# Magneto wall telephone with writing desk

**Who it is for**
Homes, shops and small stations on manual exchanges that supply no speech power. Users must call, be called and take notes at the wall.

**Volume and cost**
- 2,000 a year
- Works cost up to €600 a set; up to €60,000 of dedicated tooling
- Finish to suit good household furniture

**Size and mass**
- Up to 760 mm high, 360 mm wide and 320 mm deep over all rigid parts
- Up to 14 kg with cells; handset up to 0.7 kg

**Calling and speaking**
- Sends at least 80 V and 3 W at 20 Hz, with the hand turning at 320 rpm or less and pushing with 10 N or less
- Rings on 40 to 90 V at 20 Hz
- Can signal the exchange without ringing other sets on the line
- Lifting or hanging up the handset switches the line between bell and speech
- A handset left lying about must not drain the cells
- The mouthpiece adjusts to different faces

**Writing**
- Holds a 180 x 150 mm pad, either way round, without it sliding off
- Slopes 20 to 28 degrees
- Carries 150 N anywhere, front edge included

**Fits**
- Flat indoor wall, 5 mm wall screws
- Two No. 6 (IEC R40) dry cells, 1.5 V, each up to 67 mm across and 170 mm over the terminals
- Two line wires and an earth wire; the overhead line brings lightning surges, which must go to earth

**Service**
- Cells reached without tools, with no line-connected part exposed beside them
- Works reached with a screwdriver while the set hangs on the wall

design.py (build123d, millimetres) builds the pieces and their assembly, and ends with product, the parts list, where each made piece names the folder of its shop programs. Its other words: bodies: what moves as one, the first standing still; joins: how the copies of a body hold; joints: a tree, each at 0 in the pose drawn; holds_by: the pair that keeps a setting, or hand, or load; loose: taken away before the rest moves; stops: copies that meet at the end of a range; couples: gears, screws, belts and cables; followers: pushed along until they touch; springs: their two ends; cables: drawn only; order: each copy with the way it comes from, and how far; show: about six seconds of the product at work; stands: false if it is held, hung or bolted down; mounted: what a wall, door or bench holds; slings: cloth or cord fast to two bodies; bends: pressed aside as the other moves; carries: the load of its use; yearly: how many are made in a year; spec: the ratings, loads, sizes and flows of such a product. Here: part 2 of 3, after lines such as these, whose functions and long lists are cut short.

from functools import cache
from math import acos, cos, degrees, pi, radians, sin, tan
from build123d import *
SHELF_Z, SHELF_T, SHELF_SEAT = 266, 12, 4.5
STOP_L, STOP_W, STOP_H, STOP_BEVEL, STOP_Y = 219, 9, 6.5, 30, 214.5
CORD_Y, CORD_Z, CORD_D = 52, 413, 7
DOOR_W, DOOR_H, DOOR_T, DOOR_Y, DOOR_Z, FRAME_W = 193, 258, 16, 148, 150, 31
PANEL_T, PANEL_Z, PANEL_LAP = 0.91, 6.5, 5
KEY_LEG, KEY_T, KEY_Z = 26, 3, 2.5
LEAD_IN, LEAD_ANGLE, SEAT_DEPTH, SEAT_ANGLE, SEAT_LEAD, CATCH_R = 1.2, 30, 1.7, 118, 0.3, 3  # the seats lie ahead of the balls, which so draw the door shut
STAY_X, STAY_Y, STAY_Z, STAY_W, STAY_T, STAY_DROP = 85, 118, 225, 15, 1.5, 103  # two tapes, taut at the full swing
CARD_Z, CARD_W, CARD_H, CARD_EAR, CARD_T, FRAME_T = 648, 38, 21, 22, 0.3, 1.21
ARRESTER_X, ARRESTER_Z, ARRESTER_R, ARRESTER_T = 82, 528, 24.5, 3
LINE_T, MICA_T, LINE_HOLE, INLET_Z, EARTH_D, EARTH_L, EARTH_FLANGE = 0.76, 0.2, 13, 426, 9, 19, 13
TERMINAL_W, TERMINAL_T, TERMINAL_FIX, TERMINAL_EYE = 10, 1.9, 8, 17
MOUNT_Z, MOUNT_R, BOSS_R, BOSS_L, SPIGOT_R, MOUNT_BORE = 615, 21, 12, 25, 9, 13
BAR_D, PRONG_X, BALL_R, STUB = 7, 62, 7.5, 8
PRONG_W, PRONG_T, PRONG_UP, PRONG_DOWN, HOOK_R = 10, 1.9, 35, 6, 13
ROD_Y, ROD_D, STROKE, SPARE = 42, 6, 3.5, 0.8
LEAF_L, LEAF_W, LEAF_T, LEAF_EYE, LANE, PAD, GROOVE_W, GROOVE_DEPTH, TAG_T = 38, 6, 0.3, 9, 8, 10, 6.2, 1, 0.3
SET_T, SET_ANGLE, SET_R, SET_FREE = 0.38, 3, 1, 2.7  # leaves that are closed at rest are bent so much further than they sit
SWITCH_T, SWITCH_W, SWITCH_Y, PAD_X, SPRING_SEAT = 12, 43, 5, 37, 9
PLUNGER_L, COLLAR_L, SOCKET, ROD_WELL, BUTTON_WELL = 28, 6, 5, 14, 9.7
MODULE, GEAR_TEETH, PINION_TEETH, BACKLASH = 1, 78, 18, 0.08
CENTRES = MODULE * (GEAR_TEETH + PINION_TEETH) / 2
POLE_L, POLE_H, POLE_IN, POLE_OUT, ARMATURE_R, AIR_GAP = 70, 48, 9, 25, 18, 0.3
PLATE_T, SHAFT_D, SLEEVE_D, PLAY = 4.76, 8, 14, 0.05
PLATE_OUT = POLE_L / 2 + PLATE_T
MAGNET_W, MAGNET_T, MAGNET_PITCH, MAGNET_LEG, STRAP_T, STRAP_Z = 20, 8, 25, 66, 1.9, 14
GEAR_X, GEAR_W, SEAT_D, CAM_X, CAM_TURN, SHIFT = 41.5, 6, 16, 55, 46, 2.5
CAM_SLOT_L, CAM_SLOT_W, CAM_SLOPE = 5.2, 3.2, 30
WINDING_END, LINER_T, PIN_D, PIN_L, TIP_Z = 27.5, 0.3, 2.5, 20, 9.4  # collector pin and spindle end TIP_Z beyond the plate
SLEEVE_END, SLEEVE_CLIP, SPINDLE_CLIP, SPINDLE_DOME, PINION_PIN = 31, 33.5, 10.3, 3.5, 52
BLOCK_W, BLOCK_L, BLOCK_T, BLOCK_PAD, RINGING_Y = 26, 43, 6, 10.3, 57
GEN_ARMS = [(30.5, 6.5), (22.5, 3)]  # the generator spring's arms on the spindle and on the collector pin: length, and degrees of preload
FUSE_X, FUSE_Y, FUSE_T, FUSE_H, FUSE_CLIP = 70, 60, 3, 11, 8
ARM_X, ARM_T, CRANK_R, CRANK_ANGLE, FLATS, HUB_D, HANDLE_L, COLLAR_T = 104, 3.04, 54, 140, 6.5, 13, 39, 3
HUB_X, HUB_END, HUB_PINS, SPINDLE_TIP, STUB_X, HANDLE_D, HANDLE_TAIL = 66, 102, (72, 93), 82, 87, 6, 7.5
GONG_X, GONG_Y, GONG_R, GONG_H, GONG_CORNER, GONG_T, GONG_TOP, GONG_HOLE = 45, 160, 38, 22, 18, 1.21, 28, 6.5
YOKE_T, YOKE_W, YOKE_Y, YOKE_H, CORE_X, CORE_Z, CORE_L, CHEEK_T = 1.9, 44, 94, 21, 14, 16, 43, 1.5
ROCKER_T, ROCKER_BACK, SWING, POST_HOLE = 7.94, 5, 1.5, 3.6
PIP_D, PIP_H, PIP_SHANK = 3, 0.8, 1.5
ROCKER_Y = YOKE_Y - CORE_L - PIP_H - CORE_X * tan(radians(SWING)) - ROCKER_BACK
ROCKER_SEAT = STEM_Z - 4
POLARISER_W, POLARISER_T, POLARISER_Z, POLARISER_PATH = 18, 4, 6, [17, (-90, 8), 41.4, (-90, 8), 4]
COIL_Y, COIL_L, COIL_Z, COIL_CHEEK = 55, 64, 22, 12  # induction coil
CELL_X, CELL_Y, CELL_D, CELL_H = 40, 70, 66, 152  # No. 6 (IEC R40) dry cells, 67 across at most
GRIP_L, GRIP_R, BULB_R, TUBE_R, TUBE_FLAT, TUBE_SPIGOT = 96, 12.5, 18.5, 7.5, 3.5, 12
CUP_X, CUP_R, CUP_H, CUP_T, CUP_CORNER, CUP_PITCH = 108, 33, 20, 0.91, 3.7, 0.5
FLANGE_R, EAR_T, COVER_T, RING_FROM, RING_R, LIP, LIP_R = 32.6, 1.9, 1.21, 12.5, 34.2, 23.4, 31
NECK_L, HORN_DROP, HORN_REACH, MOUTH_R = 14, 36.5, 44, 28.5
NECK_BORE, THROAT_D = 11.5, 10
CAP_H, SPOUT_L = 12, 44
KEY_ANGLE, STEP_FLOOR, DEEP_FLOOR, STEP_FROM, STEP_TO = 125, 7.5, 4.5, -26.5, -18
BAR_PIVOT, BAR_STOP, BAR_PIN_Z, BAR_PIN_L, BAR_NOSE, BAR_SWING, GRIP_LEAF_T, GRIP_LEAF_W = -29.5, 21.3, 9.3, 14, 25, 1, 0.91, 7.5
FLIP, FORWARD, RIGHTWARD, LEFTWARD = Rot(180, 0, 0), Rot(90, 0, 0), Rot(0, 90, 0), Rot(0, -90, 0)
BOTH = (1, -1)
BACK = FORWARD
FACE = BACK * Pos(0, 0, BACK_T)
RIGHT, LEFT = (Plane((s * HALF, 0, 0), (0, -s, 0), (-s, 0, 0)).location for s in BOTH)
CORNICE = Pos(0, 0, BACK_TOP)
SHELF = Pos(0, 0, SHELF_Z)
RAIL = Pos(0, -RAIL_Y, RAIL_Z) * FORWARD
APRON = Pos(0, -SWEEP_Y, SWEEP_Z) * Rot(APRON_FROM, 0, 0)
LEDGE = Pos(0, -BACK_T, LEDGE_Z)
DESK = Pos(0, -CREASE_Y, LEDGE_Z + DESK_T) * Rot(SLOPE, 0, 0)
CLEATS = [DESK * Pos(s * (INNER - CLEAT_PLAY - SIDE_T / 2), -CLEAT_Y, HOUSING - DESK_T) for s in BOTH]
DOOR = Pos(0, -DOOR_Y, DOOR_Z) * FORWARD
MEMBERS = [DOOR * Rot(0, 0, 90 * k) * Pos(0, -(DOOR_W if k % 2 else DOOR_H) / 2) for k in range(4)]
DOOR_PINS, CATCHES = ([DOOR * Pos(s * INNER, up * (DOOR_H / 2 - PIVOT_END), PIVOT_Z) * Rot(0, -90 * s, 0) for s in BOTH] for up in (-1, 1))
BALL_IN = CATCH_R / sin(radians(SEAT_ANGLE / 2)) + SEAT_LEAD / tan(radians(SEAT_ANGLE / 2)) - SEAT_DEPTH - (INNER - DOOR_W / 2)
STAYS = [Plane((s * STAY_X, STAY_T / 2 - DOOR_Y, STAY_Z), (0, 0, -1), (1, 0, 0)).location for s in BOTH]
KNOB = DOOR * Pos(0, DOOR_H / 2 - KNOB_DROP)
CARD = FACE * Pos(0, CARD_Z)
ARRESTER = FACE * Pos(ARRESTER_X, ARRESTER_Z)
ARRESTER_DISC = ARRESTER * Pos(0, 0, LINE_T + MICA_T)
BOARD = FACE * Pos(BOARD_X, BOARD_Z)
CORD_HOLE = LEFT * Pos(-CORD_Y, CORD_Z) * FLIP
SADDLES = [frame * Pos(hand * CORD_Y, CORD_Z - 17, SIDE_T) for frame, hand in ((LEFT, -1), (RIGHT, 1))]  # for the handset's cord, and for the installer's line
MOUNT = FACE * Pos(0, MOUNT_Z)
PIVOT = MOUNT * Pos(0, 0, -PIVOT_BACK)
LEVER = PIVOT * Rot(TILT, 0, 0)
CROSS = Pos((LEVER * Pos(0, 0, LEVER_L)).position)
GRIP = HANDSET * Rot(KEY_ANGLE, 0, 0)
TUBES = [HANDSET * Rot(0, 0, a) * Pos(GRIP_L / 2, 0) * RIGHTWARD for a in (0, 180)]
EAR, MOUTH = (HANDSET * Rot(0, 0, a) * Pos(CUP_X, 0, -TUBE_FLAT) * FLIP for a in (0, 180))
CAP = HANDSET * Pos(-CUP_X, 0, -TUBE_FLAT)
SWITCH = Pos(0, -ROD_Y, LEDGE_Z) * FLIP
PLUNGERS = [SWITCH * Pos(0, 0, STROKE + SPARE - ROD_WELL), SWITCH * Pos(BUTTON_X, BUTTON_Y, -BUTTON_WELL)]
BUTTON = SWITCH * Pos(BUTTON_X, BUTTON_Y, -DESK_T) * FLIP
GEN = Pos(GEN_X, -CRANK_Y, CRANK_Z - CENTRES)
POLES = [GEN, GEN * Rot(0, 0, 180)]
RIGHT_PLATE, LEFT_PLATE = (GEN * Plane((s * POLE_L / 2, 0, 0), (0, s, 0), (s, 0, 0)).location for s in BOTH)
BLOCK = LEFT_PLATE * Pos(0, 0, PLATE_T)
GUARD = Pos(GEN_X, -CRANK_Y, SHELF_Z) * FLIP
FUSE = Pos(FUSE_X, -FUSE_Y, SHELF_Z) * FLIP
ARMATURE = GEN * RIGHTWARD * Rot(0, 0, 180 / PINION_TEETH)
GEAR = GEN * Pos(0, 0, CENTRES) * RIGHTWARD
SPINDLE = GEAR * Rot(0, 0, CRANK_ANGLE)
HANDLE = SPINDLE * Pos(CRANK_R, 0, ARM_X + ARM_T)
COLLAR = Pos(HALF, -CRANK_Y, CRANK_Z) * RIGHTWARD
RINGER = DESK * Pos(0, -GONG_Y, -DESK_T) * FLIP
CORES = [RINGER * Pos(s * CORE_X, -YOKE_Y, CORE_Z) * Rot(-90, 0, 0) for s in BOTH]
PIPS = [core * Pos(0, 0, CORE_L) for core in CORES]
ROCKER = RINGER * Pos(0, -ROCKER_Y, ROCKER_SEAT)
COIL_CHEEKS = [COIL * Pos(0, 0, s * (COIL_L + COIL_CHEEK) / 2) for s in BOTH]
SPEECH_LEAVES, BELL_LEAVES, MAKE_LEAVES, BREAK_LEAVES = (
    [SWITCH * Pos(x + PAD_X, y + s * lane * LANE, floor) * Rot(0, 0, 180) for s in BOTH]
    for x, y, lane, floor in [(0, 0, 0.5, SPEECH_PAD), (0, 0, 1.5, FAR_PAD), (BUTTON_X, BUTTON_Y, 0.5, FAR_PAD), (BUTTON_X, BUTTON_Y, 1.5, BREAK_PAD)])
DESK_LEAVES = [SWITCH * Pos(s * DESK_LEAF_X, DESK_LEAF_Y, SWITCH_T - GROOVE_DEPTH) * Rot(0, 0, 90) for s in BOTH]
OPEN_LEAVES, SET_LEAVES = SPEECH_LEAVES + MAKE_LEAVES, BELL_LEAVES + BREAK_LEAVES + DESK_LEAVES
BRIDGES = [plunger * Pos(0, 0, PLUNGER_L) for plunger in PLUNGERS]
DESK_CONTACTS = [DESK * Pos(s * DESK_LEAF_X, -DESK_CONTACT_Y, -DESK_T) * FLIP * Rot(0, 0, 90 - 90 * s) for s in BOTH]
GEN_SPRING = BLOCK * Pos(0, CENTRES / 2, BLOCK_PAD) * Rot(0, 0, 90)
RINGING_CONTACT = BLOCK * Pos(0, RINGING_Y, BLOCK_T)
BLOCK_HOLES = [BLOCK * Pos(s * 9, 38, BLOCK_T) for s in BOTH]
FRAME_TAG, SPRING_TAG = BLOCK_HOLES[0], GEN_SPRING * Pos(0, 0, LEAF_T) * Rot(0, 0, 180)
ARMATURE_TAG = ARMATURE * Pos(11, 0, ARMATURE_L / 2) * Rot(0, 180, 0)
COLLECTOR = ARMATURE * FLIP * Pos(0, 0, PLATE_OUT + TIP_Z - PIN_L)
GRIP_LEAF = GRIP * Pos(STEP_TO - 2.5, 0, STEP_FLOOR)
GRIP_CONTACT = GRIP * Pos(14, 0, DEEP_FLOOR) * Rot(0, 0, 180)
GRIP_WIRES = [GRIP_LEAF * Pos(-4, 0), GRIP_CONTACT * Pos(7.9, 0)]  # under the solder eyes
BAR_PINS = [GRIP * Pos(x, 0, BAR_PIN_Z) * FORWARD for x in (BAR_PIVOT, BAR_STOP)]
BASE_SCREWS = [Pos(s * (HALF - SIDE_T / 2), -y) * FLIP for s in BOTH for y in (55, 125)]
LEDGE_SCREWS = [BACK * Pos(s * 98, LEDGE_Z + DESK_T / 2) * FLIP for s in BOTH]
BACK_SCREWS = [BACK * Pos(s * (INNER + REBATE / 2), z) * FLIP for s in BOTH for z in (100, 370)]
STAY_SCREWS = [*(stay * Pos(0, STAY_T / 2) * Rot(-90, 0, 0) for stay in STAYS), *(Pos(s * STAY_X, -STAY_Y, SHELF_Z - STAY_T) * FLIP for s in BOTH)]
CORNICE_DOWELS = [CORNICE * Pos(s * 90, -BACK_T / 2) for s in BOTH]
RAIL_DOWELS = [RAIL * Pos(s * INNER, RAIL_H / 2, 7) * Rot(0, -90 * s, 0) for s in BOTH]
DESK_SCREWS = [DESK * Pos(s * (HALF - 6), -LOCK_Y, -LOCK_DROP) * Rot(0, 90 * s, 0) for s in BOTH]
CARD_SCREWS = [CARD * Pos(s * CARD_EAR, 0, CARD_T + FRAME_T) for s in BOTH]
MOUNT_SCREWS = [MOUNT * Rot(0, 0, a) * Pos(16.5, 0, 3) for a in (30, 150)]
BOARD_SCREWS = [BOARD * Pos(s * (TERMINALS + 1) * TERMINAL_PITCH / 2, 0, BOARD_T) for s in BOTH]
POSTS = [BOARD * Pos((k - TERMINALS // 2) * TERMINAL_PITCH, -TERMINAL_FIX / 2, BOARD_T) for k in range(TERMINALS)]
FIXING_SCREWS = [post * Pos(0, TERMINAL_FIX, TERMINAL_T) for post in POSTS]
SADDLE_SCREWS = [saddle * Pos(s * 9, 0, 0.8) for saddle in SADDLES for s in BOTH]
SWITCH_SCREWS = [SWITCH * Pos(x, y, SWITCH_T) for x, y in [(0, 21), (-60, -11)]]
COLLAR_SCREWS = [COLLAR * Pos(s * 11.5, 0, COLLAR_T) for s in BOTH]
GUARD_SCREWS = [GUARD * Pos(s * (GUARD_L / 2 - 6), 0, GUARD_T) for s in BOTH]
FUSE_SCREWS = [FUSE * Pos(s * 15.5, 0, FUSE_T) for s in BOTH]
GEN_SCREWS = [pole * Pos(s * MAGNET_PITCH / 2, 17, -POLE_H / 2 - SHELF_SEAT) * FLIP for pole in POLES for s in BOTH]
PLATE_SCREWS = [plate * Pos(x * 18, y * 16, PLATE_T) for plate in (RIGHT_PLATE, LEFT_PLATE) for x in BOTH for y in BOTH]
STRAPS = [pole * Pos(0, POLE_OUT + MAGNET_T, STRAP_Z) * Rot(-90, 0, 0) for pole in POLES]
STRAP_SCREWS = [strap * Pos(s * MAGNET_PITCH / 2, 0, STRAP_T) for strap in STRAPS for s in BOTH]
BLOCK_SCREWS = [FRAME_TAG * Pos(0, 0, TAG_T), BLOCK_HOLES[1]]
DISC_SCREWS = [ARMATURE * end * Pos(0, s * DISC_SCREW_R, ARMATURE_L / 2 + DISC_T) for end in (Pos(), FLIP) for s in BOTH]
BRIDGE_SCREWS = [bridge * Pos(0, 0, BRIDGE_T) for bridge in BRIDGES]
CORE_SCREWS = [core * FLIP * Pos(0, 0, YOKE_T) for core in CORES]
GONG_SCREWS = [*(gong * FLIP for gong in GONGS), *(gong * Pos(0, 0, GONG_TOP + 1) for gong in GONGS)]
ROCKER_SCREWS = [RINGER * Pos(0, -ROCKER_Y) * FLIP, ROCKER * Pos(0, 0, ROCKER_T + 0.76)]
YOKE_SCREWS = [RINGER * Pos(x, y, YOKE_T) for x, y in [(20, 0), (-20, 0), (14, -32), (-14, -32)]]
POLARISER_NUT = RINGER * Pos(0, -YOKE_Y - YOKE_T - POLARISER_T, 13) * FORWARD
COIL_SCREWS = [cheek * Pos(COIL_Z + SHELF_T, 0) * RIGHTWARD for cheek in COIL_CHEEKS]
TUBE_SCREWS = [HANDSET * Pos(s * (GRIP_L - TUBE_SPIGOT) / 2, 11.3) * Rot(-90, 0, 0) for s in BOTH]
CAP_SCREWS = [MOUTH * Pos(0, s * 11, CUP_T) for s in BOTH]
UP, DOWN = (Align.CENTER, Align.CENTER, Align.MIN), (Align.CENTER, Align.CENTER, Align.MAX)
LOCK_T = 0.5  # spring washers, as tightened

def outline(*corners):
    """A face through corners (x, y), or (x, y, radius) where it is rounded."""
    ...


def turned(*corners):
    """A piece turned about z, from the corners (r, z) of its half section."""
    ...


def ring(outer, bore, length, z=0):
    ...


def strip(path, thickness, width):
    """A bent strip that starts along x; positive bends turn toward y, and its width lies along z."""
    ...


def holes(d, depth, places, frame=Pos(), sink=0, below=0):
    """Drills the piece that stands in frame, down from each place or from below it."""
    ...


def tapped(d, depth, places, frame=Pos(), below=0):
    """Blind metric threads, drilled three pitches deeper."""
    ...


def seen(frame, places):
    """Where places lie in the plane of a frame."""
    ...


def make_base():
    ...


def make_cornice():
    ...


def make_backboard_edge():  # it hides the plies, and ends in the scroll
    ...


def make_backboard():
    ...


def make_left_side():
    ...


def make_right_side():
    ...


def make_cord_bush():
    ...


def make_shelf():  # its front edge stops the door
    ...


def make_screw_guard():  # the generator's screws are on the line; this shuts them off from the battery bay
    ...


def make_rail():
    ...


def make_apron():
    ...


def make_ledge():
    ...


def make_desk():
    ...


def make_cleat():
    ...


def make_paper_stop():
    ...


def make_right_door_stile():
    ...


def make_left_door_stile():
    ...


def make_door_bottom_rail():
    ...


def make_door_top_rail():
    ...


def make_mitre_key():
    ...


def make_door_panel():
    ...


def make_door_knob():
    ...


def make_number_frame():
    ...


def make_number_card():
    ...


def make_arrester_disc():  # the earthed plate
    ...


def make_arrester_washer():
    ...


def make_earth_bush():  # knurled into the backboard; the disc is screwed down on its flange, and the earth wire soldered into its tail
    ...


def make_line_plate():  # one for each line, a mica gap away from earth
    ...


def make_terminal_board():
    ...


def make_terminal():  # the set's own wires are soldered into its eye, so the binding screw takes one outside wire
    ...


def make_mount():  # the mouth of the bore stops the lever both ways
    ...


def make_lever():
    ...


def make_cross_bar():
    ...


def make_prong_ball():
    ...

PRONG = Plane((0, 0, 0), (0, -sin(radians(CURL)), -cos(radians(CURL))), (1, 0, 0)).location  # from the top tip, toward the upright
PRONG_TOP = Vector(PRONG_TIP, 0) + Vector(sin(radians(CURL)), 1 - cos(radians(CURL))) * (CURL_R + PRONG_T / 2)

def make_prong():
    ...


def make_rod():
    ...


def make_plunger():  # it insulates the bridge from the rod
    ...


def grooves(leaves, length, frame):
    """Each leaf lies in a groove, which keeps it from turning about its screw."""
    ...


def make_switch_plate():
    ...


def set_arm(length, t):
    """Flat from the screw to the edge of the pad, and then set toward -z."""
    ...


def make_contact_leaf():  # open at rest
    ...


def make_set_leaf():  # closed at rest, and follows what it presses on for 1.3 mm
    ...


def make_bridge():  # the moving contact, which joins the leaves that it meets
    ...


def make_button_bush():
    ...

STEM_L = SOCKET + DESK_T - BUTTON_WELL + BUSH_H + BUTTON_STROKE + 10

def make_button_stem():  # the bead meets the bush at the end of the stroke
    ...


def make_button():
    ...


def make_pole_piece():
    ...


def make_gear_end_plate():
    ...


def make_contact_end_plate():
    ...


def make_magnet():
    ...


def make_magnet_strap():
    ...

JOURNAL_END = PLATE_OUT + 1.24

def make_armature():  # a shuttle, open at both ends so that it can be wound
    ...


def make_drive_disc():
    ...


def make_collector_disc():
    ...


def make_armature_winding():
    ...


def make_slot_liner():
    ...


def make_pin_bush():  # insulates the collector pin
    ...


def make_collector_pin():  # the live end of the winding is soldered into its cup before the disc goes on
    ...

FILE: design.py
def toothed(teeth):
    """An involute wheel of 20 degrees, with a tooth on x."""
    pitch = MODULE * teeth / 2
    base, tip, root = pitch * cos(radians(20)), pitch + MODULE, pitch - 1.25 * MODULE
    low = max(base, root)

    def flank(r, k, s):
        roll = acos(min(base / r, 1))
        a = 2 * pi * k / teeth + s * ((pi * MODULE / 2 - BACKLASH) / (2 * pitch) + tan(radians(20)) - radians(20) - tan(roll) + roll)
        return r * cos(a), r * sin(a)

    with BuildSketch() as wheel:
        edges = []
        for k in range(teeth):
            rise, fall = ([flank(r, k, s) for r in (low, (2 * pitch + tip) / 3, tip)] for s in (-1, 1))
            gap = [fall[0], flank(root, k, 1), flank(root, k + 1, -1), flank(low, k + 1, -1)]
            edges += [Edge.make_three_point_arc(*rise), Edge.make_line(rise[2], fall[2]), Edge.make_three_point_arc(*fall), *(Edge.make_line(a, b) for a, b in zip(gap, gap[1:]) if a != b)]
        add(Face(Wire(edges)))
    return wheel.sketch


def make_gear():
    with BuildPart() as gear:
        extrude(toothed(GEAR_TEETH), amount=GEAR_W)
        Hole(SEAT_D / 2)
    return gear.part


def make_pinion():
    start = GEAR_X - 1
    with BuildPart() as pinion:
        with BuildSketch(Plane.XY.offset(start)):
            add(toothed(PINION_TEETH))
        extrude(amount=GEAR_W + 2)
        add(ring(14, SHAFT_D, PINION_PIN + 3.5 - start, start))
        Hole(SHAFT_D / 2, 2 * PINION_PIN)
        holes(2.5, 20, [Pos(0, 0, PINION_PIN) * RIGHTWARD], below=-10)
    return pinion.part


def make_gear_sleeve():  # knurled under the gear; two opposed slots, packed with grease, shift the spindle, and their ends drive
    r, bore, seat = (SLEEVE_D - PLAY) / 2, SHAFT_D / 2, SEAT_D / 2 + 0.02
    with BuildPart() as sleeve:
        add(turned((bore, SLEEVE_END), (r, SLEEVE_END), (r, SLEEVE_CLIP), (6, SLEEVE_CLIP), (6, SLEEVE_CLIP + 1.35), (r, SLEEVE_CLIP + 1.35), (r, GEAR_X - 1.6), (10, GEAR_X - 1.6),
                   (10, GEAR_X), (seat, GEAR_X), (seat, GEAR_X + GEAR_W - 0.5), (SLEEVE_D / 2, GEAR_X + GEAR_W + 0.5), (SLEEVE_D / 2, CAM_X + 7), (bore, CAM_X + 7)))
        for face in (Plane.YZ, Plane.YZ.rotated((0, 0, 180))):
            with BuildSketch(face):
                with Locations((0, CAM_X)):
                    SlotCenterToCenter(CAM_SLOT_L, CAM_SLOT_W, rotation=-CAM_SLOPE)
            extrude(amount=SLEEVE_D, mode=Mode.SUBTRACT)
    return sleeve.part


def make_spindle():  # at rest its domed end holds the generator spring off the ringing contact
    r, dome, end = (SHAFT_D - PLAY) / 2, -PLATE_OUT - TIP_Z, SPINDLE_TIP
    with BuildPart() as spindle:
        add(turned((0, dome), (r, dome, SPINDLE_DOME), (r, SPINDLE_CLIP - 0.05), (3, SPINDLE_CLIP - 0.05), (3, SPINDLE_CLIP + 0.7), (r, SPINDLE_CLIP + 0.7), (r, end), (0, end)))
        holes(2.5, 2 * SHAFT_D, [Pos(0, 0, z) * RIGHTWARD for z in (CAM_X - SHIFT / 2, HUB_PINS[0])], below=-SHAFT_D)
    return spindle.part


def make_contact_block():
    with BuildPart() as block:
        with Locations((0, (CENTRES - PAD) / 2)):
            for length, high in ((BLOCK_L, BLOCK_T), (PAD, BLOCK_PAD + GROOVE_DEPTH)):
                Box(BLOCK_W, length, high, align=(Align.CENTER, Align.MIN, Align.MIN))
        grooves([GEN_SPRING], PAD, BLOCK)
        holes(3, BLOCK_PAD, [GEN_SPRING], BLOCK)
        holes(3.4, BLOCK_T, BLOCK_HOLES, BLOCK)
        holes(2.05, 3, [RINGING_CONTACT], BLOCK)
        holes(SHAFT_D + 2, BLOCK_T, [Pos(0, CENTRES, BLOCK_T)])
    return block.part


def make_generator_spring():  # one arm collects on the armature's axis; the other follows the spindle, and lands on the ringing contact
    with BuildPart() as spring:
        for (length, _), turn in zip(GEN_ARMS, (0, 180)):
            add(set_arm(length, LEAF_T), rotation=(0, 0, turn))
    return spring.part


# ---- Crank

def make_crank_collar():
    with BuildPart() as collar:
        add(turned((HUB_D / 2 + 0.6, 0), (16.5, 0), (16.5, COLLAR_T + 1, 1), (14.8, COLLAR_T + 1), (14, COLLAR_T), (HUB_D / 2 + 0.6, COLLAR_T)))
        holes(2.3, COLLAR_T, COLLAR_SCREWS, COLLAR)
    return collar.part


def make_crank_hub():  # pinned to the spindle, which is on the line, and to the stub; the web between them insulates the crank
    with BuildPart() as hub:
        with Locations((0, 0, HUB_X)):
            Cylinder(HUB_D / 2, HUB_END - HUB_X, align=UP)
        holes(SHAFT_D, SPINDLE_TIP + 1 - HUB_X, [Pos(0, 0, HUB_X) * FLIP])
        holes(SHAFT_D, HUB_END - STUB_X + 1, [Pos(0, 0, HUB_END)])
        holes(2.5, 2 * HUB_D, [Pos(0, 0, z) * RIGHTWARD for z in HUB_PINS], below=-HUB_D)
    return hub.part


def make_crank_stub():  # keyed into the arm by its flats, and hard-soldered
    r, end = (SHAFT_D - PLAY) / 2, ARM_X + ARM_T
    with BuildPart() as stub:
        add(turned((0, STUB_X), (r - 0.4, STUB_X), (r, STUB_X + 0.4), (r, HUB_END), (HUB_D / 2, HUB_END), (HUB_D / 2, ARM_X), (SHAFT_D / 2, ARM_X), (SHAFT_D / 2, end), (0, end)))
        with Locations([(s * (FLATS / 2 + 1), 0, ARM_X) for s in BOTH]):
            Box(2, SHAFT_D, ARM_T, align=UP, mode=Mode.SUBTRACT)
        holes(4.5, 1, [Pos(0, 0, end)])
        holes(2.5, 2 * SHAFT_D, [Pos(0, 0, HUB_PINS[1]) * RIGHTWARD], below=-SHAFT_D)
    return stub.part


def make_crank_arm():
    with BuildPart() as arm:
        with BuildSketch():
            add(outline((0, -5), (CRANK_R, -3), (CRANK_R, 3), (0, 5)))
            Circle(8)
            with Locations((CRANK_R, 0)):
                Circle(5.5)
            with BuildSketch(mode=Mode.SUBTRACT):
                Circle(SHAFT_D / 2 + 0.05)
                Rectangle(FLATS + 0.1, 2 * SHAFT_D, mode=Mode.INTERSECT)
        extrude(amount=ARM_T)
        holes(HANDLE_D, ARM_T, [Pos(CRANK_R, 0, ARM_T)])
    return arm.part


def make_crank_handle():
    return turned((3.1, 0), (6.5, 0), (6.5, 4, 1.5), (4.6, 8, 6), (9.5, 30, 22), (6, HANDLE_L), (3.1, HANDLE_L))

def make_handle_screw():  # set to leave the handle free
    r, head = HANDLE_D / 2, HANDLE_L + 0.5
    with BuildPart() as screw:
        add(turned((0, -HANDLE_TAIL), (r - 0.6, -HANDLE_TAIL), (r, 0.6 - HANDLE_TAIL), (r, head), (5, head), (5, head + 2.5, 1.5), (0, head + 2.5)))
        with Locations((0, 0, head + 2.5)):
            Box(12, 1.2, 1.3, align=DOWN, mode=Mode.SUBTRACT)
    return screw.part



def yoke_blank(rear):
    """The flat of the yoke, back to rear."""
    return outline((-GONG_X - 9, 9, 6), (-GONG_X - 9, -9, 6), (-YOKE_W / 2, -9, 6), (-YOKE_W / 2, -rear), (YOKE_W / 2, -rear), (YOKE_W / 2, -9, 6), (GONG_X + 9, -9, 6), (GONG_X + 9, 9, 6))


def make_yoke():
    bend = YOKE_Y - YOKE_T
    with BuildPart() as yoke:
        extrude(yoke_blank(bend), amount=YOKE_T, dir=(0, 0, 1))
        with Locations(Plane((0, -bend, YOKE_T / 2), (0, -1, 0), (-1, 0, 0))):
            add(strip([(90, YOKE_T), YOKE_H - 2 * YOKE_T], YOKE_T, YOKE_W))
        holes(3.4, YOKE_T, YOKE_SCREWS, RINGER)
        holes(4.2, YOKE_T, GONG_SCREWS[:2] + CORE_SCREWS, RINGER)
        holes(POST_HOLE, YOKE_T, ROCKER_SCREWS[:1], RINGER)  # the post shifts in it, to set the rocker's stroke
        holes(3, YOKE_T, [POLARISER_NUT], RINGER, below=POLARISER_T)
    return yoke.part

def make_ringer_core():
    with BuildPart() as core:
        add(turned((0, 0), (4, 0), (4, CORE_L - 2), (5, CORE_L - 2), (5, CORE_L), (0, CORE_L)))
        tapped(4, 8, [FLIP])
        holes(PIP_D / 2 + 0.1, PIP_SHANK + 0.5, [Pos(0, 0, CORE_L)])  # for a pip, which keeps the rocker from sticking to the iron
    return core.part


def make_ringer_cheek():
    return ring(24, 8.1, CHEEK_T)


POLARISER = RINGER * Plane((0, -YOKE_Y - YOKE_T - POLARISER_T / 2, POLARISER_Z), (0, 0, 1), (1, 0, 0)).location


def make_ringer_magnet():
    with BuildPart() as magnet:
        add(strip(POLARISER_PATH, POLARISER_T, POLARISER_W))
        holes(3.4, POLARISER_T, [POLARISER_NUT], POLARISER)
    return magnet.part


def make_rocker():  # the magnet polarises it, and the two cores pull its ends in turn
    with BuildPart() as rocker:
        with BuildSketch():
            add(outline((0, -ROCKER_BACK), (CORE_X + 7, -ROCKER_BACK), (CORE_X + 7, 0), (6.5, 0, 2), (6.5, 14, 2), (0, 14)))
            mirror(about=Plane.YZ)
        extrude(amount=ROCKER_T)
        Hole(2.5)
        holes(2.05, 8, [Pos(0, 14, 4) * Rot(-90, 0, 0)])
    return rocker.part


def make_rocker_post():
    r, top = (5 - PLAY) / 2, ROCKER_T + 0.26
    return turned((1.5, YOKE_T - ROCKER_SEAT), (4, YOKE_T - ROCKER_SEAT), (4, 0), (r, 0), (r, top), (1.5, top))


def make_clapper_stem():
    with BuildPart() as stem:
        Cylinder(1, ROCKER_Y - 6.5, align=UP)
    return stem.part


def make_clapper_ball():
    with BuildPart() as ball:
        Sphere(6, arc_size1=-65, align=None)
        holes(2.05, 6.5, [FLIP], below=-6)
    return ball.part


def make_gong_post():
    length = GONG_TOP - GONG_T - YOKE_T
    with BuildPart() as post:
        Cylinder(6, length, align=UP)
        tapped(4, 9, [FLIP, Pos(0, 0, length)])
    return post.part


def dish(r, height, corner, t, hole):
    """A spun cup, open toward z."""
    return turned((hole / 2, 0), (r, 0, corner), (r, height), (r - t, height), (r - t, t, corner - t), (hole / 2, t))


def make_gong():  # its wide hole lets it be set to the clapper
    return dish(GONG_R, GONG_H, GONG_CORNER, GONG_T, GONG_HOLE)


def make_coil_cheek():
    with BuildPart() as cheek:
        with Locations((COIL_Z - 18, 0)):
            Box(36, 30, COIL_CHEEK)
        Hole(5.05)
        holes(2.1, 14, COIL_SCREWS[:1], COIL_CHEEKS[0], below=SHELF_T)
    return cheek.part


def make_coil_core():  # a bundle of iron wires, drawn as one
    with BuildPart() as core:
        Cylinder(5, COIL_L + 2 * COIL_CHEEK)
    return core.part


# ---- Handset

def grip_core():
    """The socket for one end tube, and half of the passage for the wires."""
    seat = GRIP_L / 2 - TUBE_SPIGOT - 0.5
    return RIGHTWARD * turned((0, 0), (2.7, 0), (3.1, seat), (8.05, seat), (8.05, GRIP_L / 2), (GRIP_R + 2, GRIP_L / 2), (GRIP_R + 2, GRIP_L), (0, GRIP_L))


def grip_moulding():
    end = GRIP_L / 2
    with BuildPart() as grip:
        with Locations(RIGHTWARD):
            add(turned((0, -end), (GRIP_R, -end), (GRIP_R, end - 22), (BULB_R + 2, end - 10, 11), (GRIP_R + 0.5, end), (0, end)))
        with PolarLocations(0, 2):
            add(grip_core(), mode=Mode.SUBTRACT)
        heel, nose = BAR_PIVOT - 4.5, BAR_NOSE + 1
        for floor, start, stop in ((STEP_FLOOR, heel, nose), (DEEP_FLOOR, heel, STEP_FROM), (DEEP_FLOOR, STEP_TO, nose)):  # slot for the press bar, with a step for its leaf
            with BuildSketch(Plane.XY.offset(floor)):
                with Locations((start, 0)):
                    RectangleRounded(stop - start, 8.4, 0.5, align=(Align.MIN, Align.CENTER))
            extrude(amount=BULB_R, taper=-1, mode=Mode.SUBTRACT)
    return grip.part


def make_grip():
    with BuildPart() as grip:
        add(grip_moulding())
        holes(1.75, STEP_FLOOR, [GRIP_LEAF], GRIP)
        for place, depth in zip(GRIP_WIRES, (STEP_FLOOR, DEEP_FLOOR)):
            holes(1.6, depth, [place], GRIP)
        holes(2.05, DEEP_FLOOR, [GRIP_CONTACT], GRIP)
        holes(2.05, 2 * GRIP_R, BAR_PINS, GRIP, below=-GRIP_R)
        holes(2.9, 6, TUBE_SCREWS, GRIP)
        holes(5.5, 10, [screw * FLIP for screw in TUBE_SCREWS], GRIP)
    return grip.part


def make_grip_leaf():  # the bar's spring and its moving contact
    with BuildPart() as leaf:
        with BuildSketch():
            with Locations((-5.7, 0)):
                RectangleRounded(42.2, GRIP_LEAF_W, 1.5, align=(Align.MIN, Align.CENTER))
            Circle(1.15, mode=Mode.SUBTRACT)
            with Locations(seen(GRIP_LEAF, GRIP_WIRES[:1])):
                Circle(0.7, mode=Mode.SUBTRACT)
        extrude(amount=GRIP_LEAF_T)
    return leaf.part


def make_press_bar():  # the pip bears on the leaf; the nose stops on the floor, and on the pin in its wide hole
    top, under, heel = GRIP_R + 2, STEP_FLOOR + 1.7, BAR_PIN_Z - 3.3
    nose = DEEP_FLOOR + (BAR_NOSE - BAR_PIVOT) * tan(radians(BAR_SWING))
    pip = STEP_FLOOR + GRIP_LEAF_T - 0.4
    with BuildPart() as bar:
        with BuildSketch(Plane.XZ):
            add(outline((-32.8, heel, 1), (-27, heel, 1), (-27, under + 1.5, 1.7), (-17, under + 1.5, 1.7), (-14, under, 1.7), (-1.5, under, 1.7), (1, pip), (3, pip), (5.5, under, 1.7),
                        (17.5, under, 1.7), (17.5, nose), (BAR_NOSE, nose), (BAR_NOSE, top, 2), (-32.8, top, 2)))
        extrude(amount=4, both=True)
        holes(2.1, 10, BAR_PINS[:1], GRIP, below=-5)
        holes(4, 10, [BAR_PINS[1] * Pos(0, 1)], GRIP, below=-5)
    return bar.part


TUBE_L = CUP_X - GRIP_L / 2 - 17.5
TUBE_VENT = TUBE_L - 7


def make_end_tube():
    with BuildPart() as tube:
        add(turned((5.3, -TUBE_SPIGOT), (8, -TUBE_SPIGOT), (8, 0), (13, 0), (13, 3, 2), (9.5, 3), (9.5, 7, 1.5), (TUBE_R, 7), (TUBE_R, TUBE_L, 5), (0, TUBE_L),
                   (0, TUBE_VENT + 3), (2.5, TUBE_VENT + 3), (2.5, 25), (5.3, 25)))
        with Locations((TUBE_FLAT, 0, CUP_X - CUP_R - GRIP_L / 2 - 0.5)):
            Box(TUBE_R, 3 * TUBE_R, TUBE_L, align=(Align.MIN, Align.CENTER, Align.MIN), mode=Mode.SUBTRACT)
        holes(4, TUBE_FLAT, [Pos(TUBE_FLAT, 0, TUBE_VENT) * RIGHTWARD])
        holes(2.5, 3 * TUBE_R, TUBE_SCREWS[:1], TUBES[0])
    return tube.part


def make_receiver_cup():  # threaded M66 x 0.5 at its mouth
    with BuildPart() as cup:
        add(dish(CUP_R, CUP_H, CUP_CORNER, CUP_T, 0))
        holes(4, CUP_T, [Pos(GRIP_L / 2 + TUBE_VENT - CUP_X, 0, CUP_T)])
    return cup.part


def make_transmitter_cup():
    with BuildPart() as cup:
        add(make_receiver_cup())
        holes(6, CUP_T, [FLIP])
        holes(3.4, CUP_T, CAP_SCREWS, MOUTH)
    return cup.part


def make_cup_ring():
    return turned((CUP_R, RING_FROM), (RING_R, RING_FROM, 1), (RING_R, LIP + 1.1, 1), (LIP_R, LIP + 1.1), (LIP_R, LIP), (CUP_R, LIP))


def make_ear_cap():
    return turned((5, EAR_T), (26, EAR_T), (27, 0), (FLANGE_R, 0), (FLANGE_R, EAR_T), (30.8, EAR_T), (30.5, 10.5, 2), (25, 10.5, 3), (5, 5))


def make_mouth_plate():  # the loose ring clamps it at any angle, so the horn can be aimed
    return ring(2 * FLANGE_R, 14.1, COVER_T)


def make_horn_neck():
    r = NECK_BORE / 2
    return turned((r, -COVER_T), (7, -COVER_T), (7, 0), (13, 0), (13, 2, 0.8), (10.5, 2), (10.5, 4.5, 1), (8.5, 4.5), (8.5, NECK_L - 3), (11.5, NECK_L - 3, 1), (11.5, NECK_L),
                  (7, NECK_L), (7, NECK_L + 7), (r, NECK_L + 7))


HORN_BEND, HORN_R = 16, 11.5
HORN_BEADS = [(13.6, 1.4, 0.8), (12.8, 2.8, 0), (14.8, 4.2, 0.8), (13.9, 5.8, 0), (14.5, 11, 10)]  # two beads at the root of the bell, and its flare


def horn_cores():
    """The two straight passages, one from the mouth and one from the neck."""
    r = THROAT_D / 2
    mouth = turned((0, 0), (r - 0.3, 0), (r + 0.5, HORN_BEND + 5, 20), (MOUTH_R - 1.8, HORN_REACH), (MOUTH_R + 2, HORN_REACH), (MOUTH_R + 2, 2 * HORN_REACH), (0, 2 * HORN_REACH))
    neck = turned((0, -HORN_DROP), (r - 0.6, -HORN_DROP), (r, -7.5), (7.05, -7.5), (7.05, 0), (HORN_R + 2, 0), (HORN_R + 2, HORN_DROP), (0, HORN_DROP))
    return Pos(0, 0, -HORN_DROP) * RIGHTWARD * mouth, neck


def make_horn():
    with BuildPart() as horn:
        Cylinder(HORN_R, HORN_DROP - HORN_BEND, align=DOWN)
        revolve(horn.faces().sort_by(Axis.Z)[0], Axis((HORN_BEND, 0, HORN_BEND - HORN_DROP), (0, -1, 0)), 90)
        with Locations(Pos(0, 0, -HORN_DROP) * RIGHTWARD):
            add(turned((0, HORN_BEND), (HORN_R, HORN_BEND), *[(r, HORN_BEND + z, round_off) for r, z, round_off in HORN_BEADS], (MOUTH_R, HORN_REACH - 1.5), (MOUTH_R, HORN_REACH), (0, HORN_REACH)))
        add(horn_cores(), mode=Mode.SUBTRACT)
    return horn.part


def cord_core():
    return Pos(4, 0, CAP_H / 2) * LEFTWARD * turned((0, 0), (CORD_D / 2 + 0.1, 0), (CORD_D / 2 + 0.55, SPOUT_L + 4), (CORD_D / 2 + 0.55, 2 * SPOUT_L), (0, 2 * SPOUT_L))


def make_cord_cap():
    with BuildPart() as cap:
        add(turned((0, 0), (16.8, 0), (17, CAP_H / 2), (16.8, CAP_H, 2), (0, CAP_H)))
        with Locations(Pos(0, 0, CAP_H / 2) * LEFTWARD):
            add(turned((0, 0), (5.6, 0), (5.6, SPOUT_L - 7), (7.5, SPOUT_L - 7, 1.5), (7.5, SPOUT_L, 3), (0, SPOUT_L)))
        add(cord_core(), mode=Mode.SUBTRACT)
        Cone(3, 2.9, CAP_H / 2, align=UP, mode=Mode.SUBTRACT)
        with Locations(seen(CAP, CAP_SCREWS)):
            Cone(1.3, 1.2, 9.5, align=UP, mode=Mode.SUBTRACT)
    return cap.part


# ---- Bought parts

def slotted(body, top, d):
    with BuildPart() as screw:
        add(body)
        with Locations((0, 0, top)):
            Box(4 * d, d / 4, d / 3, align=DOWN, mode=Mode.SUBTRACT)
    return screw.part


@cache
def make_pan_screw(d, length):
    head, high = {2: (4, 1.6), 2.2: (4.2, 1.8), 2.5: (5, 2.1), 2.9: (5.5, 2.4), 3: (5.6, 2.4), 4: (8, 3.1), 5: (9.5, 3.7)}[d]
    return slotted(turned((0, -length), (d / 2 - 0.3, -length), (d / 2, 0.3 - length), (d / 2, 0), (head / 2, 0), (head / 2, high, 0.6 * high), (0, high)), high, d)


@cache
def make_sunk_screw(d, length):
    return slotted(turned((0, -length), (d / 2, -length), (d / 2, -0.62 * d), (1.12 * d, 0), (0, 0)), 0, d)


@cache
def make_wood_screw(d, length, round_head=True):
    head = [(d / 2, 0), (d, 0), (d, 0.7 * d, 0.6 * d), (0, 0.7 * d)] if round_head else [(d / 2, -d / 2), (d, 0), (0, 0)]
    return slotted(turned((0, -length), (0.1, -length), (d / 2, 1.2 * d - length), *head), head[-1][1], d)


def make_pin(d, length):
    return turned((0, 0), (0.4 * d, 0), (d / 2, 0.1 * d), (d / 2, length - 0.1 * d), (0.4 * d, length), (0, length))


def make_spring_pin(length=12):
    end = length / 2
    with BuildPart() as pin:
        add(turned((0.75, -end), (1, -end), (1.25, 0.5 - end), (1.25, end - 0.5), (1, end), (0.75, end)))
        Box(0.3, 2.5, length, align=(Align.CENTER, Align.MAX, Align.CENTER), mode=Mode.SUBTRACT)
    return pin.part


def make_lock_washer(d):
    return ring(*{3: (7, 3.2), 4: (9, 4.3)}[d], LOCK_T)


def make_nut(d):
    flats, high = {3: (5.5, 2.4), 6: (10, 3)}[d]
    with BuildPart() as nut:
        with BuildSketch():
            RegularPolygon(flats / 2, 6, major_radius=False)
            Circle(d / 2, mode=Mode.SUBTRACT)
        extrude(amount=high)
    return nut.part


def make_clip(groove, outside, t):
    with BuildPart() as clip:
        add(ring(outside, groove, t))
        Box(outside, 0.85 * groove, 3 * t, align=(Align.MIN, Align.CENTER, Align.CENTER), mode=Mode.SUBTRACT)
    return clip.part


def make_cord_saddle():  # squeezes the cord by 1 mm
    r = CORD_D / 2
    with BuildPart() as saddle:
        with Locations(Pos(-13, 0, 0.4) * FORWARD):
            add(strip([7.9, (90, 0.8), r - 2.6, (-180, r), r - 2.6, (90, 0.8), 7.9], 0.8, 10))
        holes(3.4, 0.8, SADDLE_SCREWS[:2], SADDLES[0])
    return saddle.part


def make_catch_body():
    return turned((0, -10), (4, -10), (4, 0), (3.05, 0), (3.05, -7), (0, -7))


def make_catch_ball():
    with BuildPart() as ball:
        Sphere(CATCH_R)
    return ball.part


def make_door_stay():  # it hangs in a loop while the door is shut
    end, loop, turn = 8, 8, 2
    rise, back = SHELF_Z - STAY_Z - STAY_T - turn, DOOR_Y - STAY_Y - 2 * (loop + STAY_T) - turn
    with BuildPart() as stay:
        with Locations((-end, 0)):
            add(strip([end + STAY_DROP, (180, loop), STAY_DROP + rise, (-90, turn), back + end], STAY_T, STAY_W))
        holes(3.2, STAY_T, STAY_SCREWS[::2], STAYS[0])
    return stay.part


# Solder tags: ring, flat, tail, width, eye, and how far the tail is bent up
TAGS = {2: (4.2, 3, 6, 2.2, 1, 0), 3: (5.5, 4.5, 7.5, 3, 1.4, 45)}


def tag_eye(d):
    _, flat, tail, wide, _, lift = TAGS[d]
    return Pos(flat, 0) * Rot(0, -lift, 0) * Pos(tail - wide / 2, 0, TAG_T)


def make_solder_tag(d):
    outer, flat, tail, wide, eye, lift = TAGS[d]
    with BuildPart() as tag:
        with Locations(Pos(0, 0, TAG_T / 2) * FORWARD):
            add(strip([flat - TAG_T / 2, (lift, TAG_T), tail] if lift else [flat + tail], TAG_T, wide))
        Cylinder(outer / 2, TAG_T, align=UP)
        Hole(d / 2 + 0.1)
        holes(eye, 3 * TAG_T, [tag_eye(d)], below=-TAG_T)
    return tag.part


CELL_POSTS = [Pos(0, 0, CELL_H + 15), Pos(25, 0, CELL_H + 15)]  # plus, minus


def make_cell():
    with BuildPart() as cell:
        Cylinder(CELL_D / 2, CELL_H, align=UP)
        with Locations(CELL_POSTS):
            add(turned((0, -15), (4, -15), (4, -8), (2, -8), (2, -6), (6, -6), (6, 0), (0, 0)))
    return cell.part


CAPSULE_POSTS = [Pos(-15, s * 9, 4.5) for s in BOTH]


def make_capsule(rim):  # the diaphragm lies below the rim
    with BuildPart() as capsule:
        add(turned((0, 7), (27, 7, 2), (27, CUP_H - 2), (31.8, CUP_H - 2), (31.8, CUP_H), (FLANGE_R, CUP_H), (FLANGE_R, rim), (26, rim), (26, CUP_H), (0, CUP_H)))
        with Locations(CAPSULE_POSTS):
            Cylinder(2.5, 2.5, align=UP)
    return capsule.part


def make_rivet(d, high, shank):
    with BuildPart() as rivet:
        add(turned((0, -shank), (d / 4, -shank), (d / 4, 0), (d / 2, 0), (d / 2, high), (0, high)))
        with Locations((0, 0, high - 2 * d)):
            Sphere(2 * d, mode=Mode.INTERSECT)
    return rivet.part


def make_fuse():  # in its holder, with a clip at each end
    with BuildPart() as fuse:
        Box(40, 12, FUSE_T, align=UP)
        with GridLocations(2 * FUSE_CLIP, 1, 2, 1):
            Box(5, 8, FUSE_H, align=UP)
        with Locations(Pos(0, 0, 7) * RIGHTWARD):
            Cylinder(2.6, 20)
        holes(2.4, FUSE_T, FUSE_SCREWS, FUSE)
    return fuse.part


# Coil springs: wire, outer diameter, active coils, free and fitted length
SPRINGS = {"Cradle spring": (0.8, 8.5, 6, 25.8, SPRING_SEAT + ROD_WELL - STROKE - SPARE - COLLAR_L),
           "Button spring": (0.6, 8.5, 6, 20, SPRING_SEAT + BUTTON_WELL - COLLAR_L),
           "Spindle spring": (0.9, 11.5, 6, 32.5, SLEEVE_END - SPINDLE_CLIP - 0.7)}


def make_spring(name):
    wire, outer, _, _, fitted = SPRINGS[name]
    return ring(outer, outer - 2 * wire, fitted)


def each(places, piece, lift=0):
    return [place * Pos(0, 0, lift) * piece for place in places]


if __name__ == "__main__":
    assembly = Compound(children=[
        BACK * make_backboard(),  # Backboard-1
        *each([BACK, FACE * Rot(0, 180, 0)], make_backboard_edge()),  # Backboard edge
        RIGHT * make_right_side(),  # Right side-1
        LEFT * make_left_side(),  # Left side-1
        Pos() * make_base(),  # Base-1
        CORNICE * make_cornice(),  # Cornice-1
        SHELF * make_shelf(),  # Shelf-1

        RAIL * make_rail(),  # Rail-1
        APRON * make_apron(),  # Apron-1
        LEDGE * make_ledge(),  # Ledge-1
        DESK * make_desk(),  # Desk-1
        *each(CLEATS, make_cleat()),  # Cleat
        DESK * Pos(0, -STOP_Y) * make_paper_stop(),  # Paper stop-1
        *each(CORNICE_DOWELS, make_pin(8, 25), -13),  # Dowel
        *each(RAIL_DOWELS, make_pin(6, 25), -12),  # Rail dowel
        *each(BASE_SCREWS, make_wood_screw(4, 45, False)),  # Base screw
        *each(BACK_SCREWS, make_wood_screw(3.5, 45, False)),  # Back screw
        *each(LEDGE_SCREWS, make_wood_screw(4, 45, False)),  # Ledge screw
        *each(DESK_SCREWS, make_wood_screw(2.5, 20)),  # Desk screw
        MEMBERS[0] * make_door_bottom_rail(),  # Door bottom rail-1
        MEMBERS[2] * make_door_top_rail(),  # Door top rail-1
        MEMBERS[1] * make_right_door_stile(),  # Right door stile-1
        MEMBERS[3] * make_left_door_stile(),  # Left door stile-1
        *each([m * Pos(-(DOOR_H if k % 2 else DOOR_W) / 2, 0) for k, m in enumerate(MEMBERS)], make_mitre_key(), KEY_Z),  # Mitre key

        DOOR * Pos(0, 0, PANEL_Z) * make_door_panel(),  # Door panel-1
        KNOB * Pos(0, 0, DOOR_T) * make_door_knob(),  # Door knob-1
        KNOB * FLIP * make_sunk_screw(3, 25),  # Knob screw-1
        *each(DOOR_PINS, make_pin(4, 20), -9),  # Door pin
        *each(CATCHES, make_catch_body()),  # Catch body
        *each(CATCHES, make_catch_ball(), -BALL_IN),  # Catch ball
        *each(STAYS, make_door_stay()),  # Door stay
        *each(STAY_SCREWS, ring(9, 3.2, 0.8)),  # Stay washer
        *each(STAY_SCREWS, make_wood_screw(3, 12), 0.8),  # Stay screw
        CARD * make_number_card(),  # Number card-1
        CARD * Pos(0, 0, CARD_T) * make_number_frame(),  # Number frame-1
        *each(CARD_SCREWS, make_wood_screw(2, 10)),  # Frame screw
        *each([ARRESTER, ARRESTER * Rot(0, 0, 180)], make_line_plate()),  # Line plate
        ARRESTER * make_earth_bush(),  # Earth bush-1
        ARRESTER * ring(2 * ARRESTER_R - 2, EARTH_FLANGE + 0.2, MICA_T, LINE_T),  # Mica washer-1
        ARRESTER_DISC * make_arrester_disc(),  # Arrester disc-1
        ARRESTER_DISC * Pos(0, 0, ARRESTER_T - 0.5) * make_arrester_washer(),  # Arrester washer-1
        ARRESTER_DISC * Pos(0, 0, ARRESTER_T + 0.5) * make_pan_screw(5, 12),  # Arrester screw-1
        BOARD * make_terminal_board(),  # Terminal board-1
        *each(BOARD_SCREWS, make_wood_screw(3, 20)),  # Board screw
        *each(POSTS, make_terminal()),  # Terminal
        *each(FIXING_SCREWS, make_pan_screw(3, 8)),  # Fixing screw
        *each(POSTS, ring(7, 3.2, 0.5), TERMINAL_T),  # Terminal washer
        *each(POSTS, make_pan_screw(3, 6), TERMINAL_T + 0.5),  # Terminal screw
        CORD_HOLE * make_cord_bush(),  # Cord bush-1
        *each(SADDLES, make_cord_saddle()),  # Cord clamp
        *each(SADDLE_SCREWS, make_wood_screw(3, 12)),  # Clamp screw
        MOUNT * make_mount(),  # Mount-1
        *each(MOUNT_SCREWS, make_wood_screw(2.5, 20)),  # Mount screw
        PIVOT * RIGHTWARD * Pos(0, 0, -SPIGOT_R) * make_pin(3, 2 * SPIGOT_R),  # Pivot pin-1
        LEVER * make_lever(),  # Lever-1
        CROSS * RIGHTWARD * make_cross_bar(),  # Cross bar-1
        *each([CROSS * Pos(s * PRONG_X, 0) * FORWARD * Rot(0, 0, 90 - 90 * s) for s in BOTH], make_prong_ball()),  # Prong ball
        *each([CROSS * Pos(s * PRONG_X, -STUB - PRONG_T / 2, PRONG_UP) * PRONG * Pos(-PRONG_TOP) for s in BOTH], make_prong()),  # Prong
        PLUNGERS[0] * Pos(0, 0, SOCKET) * FLIP * make_rod(),  # Rod-1
        *each(PLUNGERS, make_plunger()),  # Plunger
        PLUNGERS[0] * Pos(0, 0, COLLAR_L) * make_spring("Cradle spring"),  # Cradle spring-1
        PLUNGERS[1] * Pos(0, 0, COLLAR_L) * make_spring("Button spring"),  # Button spring-1
        SWITCH * make_switch_plate(),  # Switch plate-1
        *each(SWITCH_SCREWS, make_wood_screw(3, 25)),  # Switch screw
        *each(BRIDGES, make_bridge()),  # Bridge
        *each(BRIDGE_SCREWS, make_lock_washer(3)),  # Bridge lock washer
        *each(BRIDGE_SCREWS, make_pan_screw(3, 10), LOCK_T),  # Bridge screw
        *each(OPEN_LEAVES, make_contact_leaf()),  # Contact leaf
        *each(OPEN_LEAVES, make_pan_screw(3, 8), LEAF_T),  # Leaf screw
        *each([*BELL_LEAVES, *(leaf * Pos(0, 0, SET_T) * FLIP for leaf in BREAK_LEAVES), *DESK_LEAVES], make_set_leaf()),  # Set leaf
        *each(SET_LEAVES, make_pan_screw(3, 8), SET_T),  # Set leaf screw
        *each(DESK_CONTACTS, make_wood_screw(3, 12), TAG_T),  # Desk contact
        *each([*DESK_CONTACTS, FRAME_TAG, SPRING_TAG], make_solder_tag(3)),  # Solder tag
        *each([RINGING_CONTACT, ARMATURE_TAG, GRIP_CONTACT], make_solder_tag(2)),  # Small solder tag
        BUTTON * make_button_bush(),  # Button bush-1
        PLUNGERS[1] * Pos(0, 0, SOCKET) * FLIP * make_button_stem(),  # Button stem-1
        PLUNGERS[1] * Pos(0, 0, SOCKET - STEM_L + 6) * FLIP * make_button(),  # Button-1
        *each(POLES, make_pole_piece()),  # Pole piece
        RIGHT_PLATE * make_gear_end_plate(),  # Gear end plate-1
        LEFT_PLATE * make_contact_end_plate(),  # Contact end plate-1
        *each(PLATE_SCREWS, make_sunk_screw(4, 12)),  # Plate screw
        *each([GEN * Plane((k * MAGNET_PITCH, POLE_OUT + MAGNET_T / 2, CENTRES - MAGNET_LEG), (0, 0, 1), (1, 0, 0)).location for k in (-1, 0, 1)], make_magnet()),  # Magnet
        *each(STRAPS, make_magnet_strap()),  # Magnet strap
        *each(STRAP_SCREWS, make_pan_screw(4, 16)),  # Strap screw
        *each(GEN_SCREWS, ring(9, 4.3, 0.8)),  # Generator washer
        *each(GEN_SCREWS, make_lock_washer(4), 0.8),  # Generator lock washer
        *each(GEN_SCREWS, make_pan_screw(4, 12), 0.8 + LOCK_T),  # Generator screw
        GUARD * make_screw_guard(),  # Screw guard-1
        *each(GUARD_SCREWS, make_wood_screw(2, 10)),  # Guard screw
        FUSE * make_fuse(),  # Fuse-1
        *each(FUSE_SCREWS, make_wood_screw(2, 10)),  # Fuse screw
        ARMATURE * make_armature(),  # Armature-1
        ARMATURE * make_slot_liner(),  # Slot liner-1
        ARMATURE * make_armature_winding(),  # Armature winding-1
        ARMATURE * make_drive_disc(),  # Drive disc-1
        ARMATURE_TAG * Pos(0, 0, TAG_T) * make_pan_screw(2, 4),  # Tag screw-1
        ARMATURE * FLIP * make_collector_disc(),  # Collector disc-1
        *each(DISC_SCREWS, make_sunk_screw(3, 10)),  # Disc screw
        ARMATURE * Pos(0, 0, -JOURNAL_END) * make_pin_bush(),  # Pin bush-1
        COLLECTOR * make_collector_pin(),  # Collector pin-1
        ARMATURE * make_pinion(),  # Pinion-1
        ARMATURE * Pos(0, 0, PINION_PIN) * RIGHTWARD * make_spring_pin(),  # Pinion pin-1
        GEAR * Pos(0, 0, GEAR_X) * make_gear(),  # Gear-1
        SPINDLE * Rot(0, 0, -CAM_TURN / 2) * make_gear_sleeve(),  # Gear sleeve-1
        SPINDLE * Pos(0, 0, SLEEVE_CLIP) * make_clip(12, 23, 1.3),  # Sleeve clip-1
        SPINDLE * make_spindle(),  # Spindle-1
        SPINDLE * Pos(0, 0, CAM_X - SHIFT / 2) * RIGHTWARD * make_spring_pin(16),  # Cam pin-1
        SPINDLE * Pos(0, 0, SPINDLE_CLIP) * make_clip(6, 12, 0.7),  # Spindle clip-1
        SPINDLE * Pos(0, 0, SPINDLE_CLIP + 0.7) * make_spring("Spindle spring"),  # Spindle spring-1
        BLOCK * make_contact_block(),  # Contact block-1
        *each(BLOCK_SCREWS, make_lock_washer(3)),  # Block lock washer
        *each(BLOCK_SCREWS, make_pan_screw(3, 10), LOCK_T),  # Block screw
        RINGING_CONTACT * Pos(0, 0, TAG_T) * make_rivet(4, 1.2, 2.5),  # Ringing contact-1
        GEN_SPRING * make_generator_spring(),  # Generator spring-1
        SPRING_TAG * Pos(0, 0, TAG_T) * make_pan_screw(3, 8),  # Spring screw-1
        COLLAR * make_crank_collar(),  # Crank collar-1
        *each(COLLAR_SCREWS, make_wood_screw(2, 12)),  # Collar screw
        SPINDLE * make_crank_hub(),  # Crank hub-1
        *each([SPINDLE * Pos(0, 0, z) * RIGHTWARD for z in HUB_PINS], make_spring_pin()),  # Hub pin
        SPINDLE * make_crank_stub(),  # Crank stub-1
        SPINDLE * Pos(0, 0, ARM_X) * make_crank_arm(),  # Crank arm-1
        HANDLE * Pos(0, 0, 0.2) * make_crank_handle(),  # Crank handle-1
        HANDLE * make_handle_screw(),  # Handle screw-1
        HANDLE * Pos(0, 0, -ARM_T) * FLIP * make_nut(HANDLE_D),  # Handle nut-1
        RINGER * make_yoke(),  # Yoke-1
        *each(YOKE_SCREWS, make_wood_screw(3, 16)),  # Yoke screw
        *each(CORES, make_ringer_core()),  # Ringer core
        *each([core * Pos(0, 0, z) for core in CORES for z in (0, CORE_L - 2 - CHEEK_T)], make_ringer_cheek()),  # Ringer cheek
        *each(CORES, ring(22, 8, CORE_L - 2 - 2 * CHEEK_T), CHEEK_T),  # Ringer winding
        *each(PIPS, make_rivet(PIP_D, PIP_H, PIP_SHANK)),  # Core pip
        *each(CORE_SCREWS, make_lock_washer(4)),  # Core lock washer
        *each(CORE_SCREWS, make_pan_screw(4, 8), LOCK_T),  # Core screw
        POLARISER * make_ringer_magnet(),  # Ringer magnet-1
        POLARISER_NUT * Pos(0, 0, -POLARISER_T - YOKE_T) * turned((0, 0), (1.5, 0), (1.5, 9.7), (1.2, 10), (0, 10)),  # Magnet stud-1
        POLARISER_NUT * make_lock_washer(3),  # Magnet lock washer-1
        POLARISER_NUT * Pos(0, 0, LOCK_T) * make_nut(3),  # Magnet nut-1
        ROCKER * make_rocker_post(),  # Rocker post-1
        ROCKER * make_rocker(),  # Rocker-1
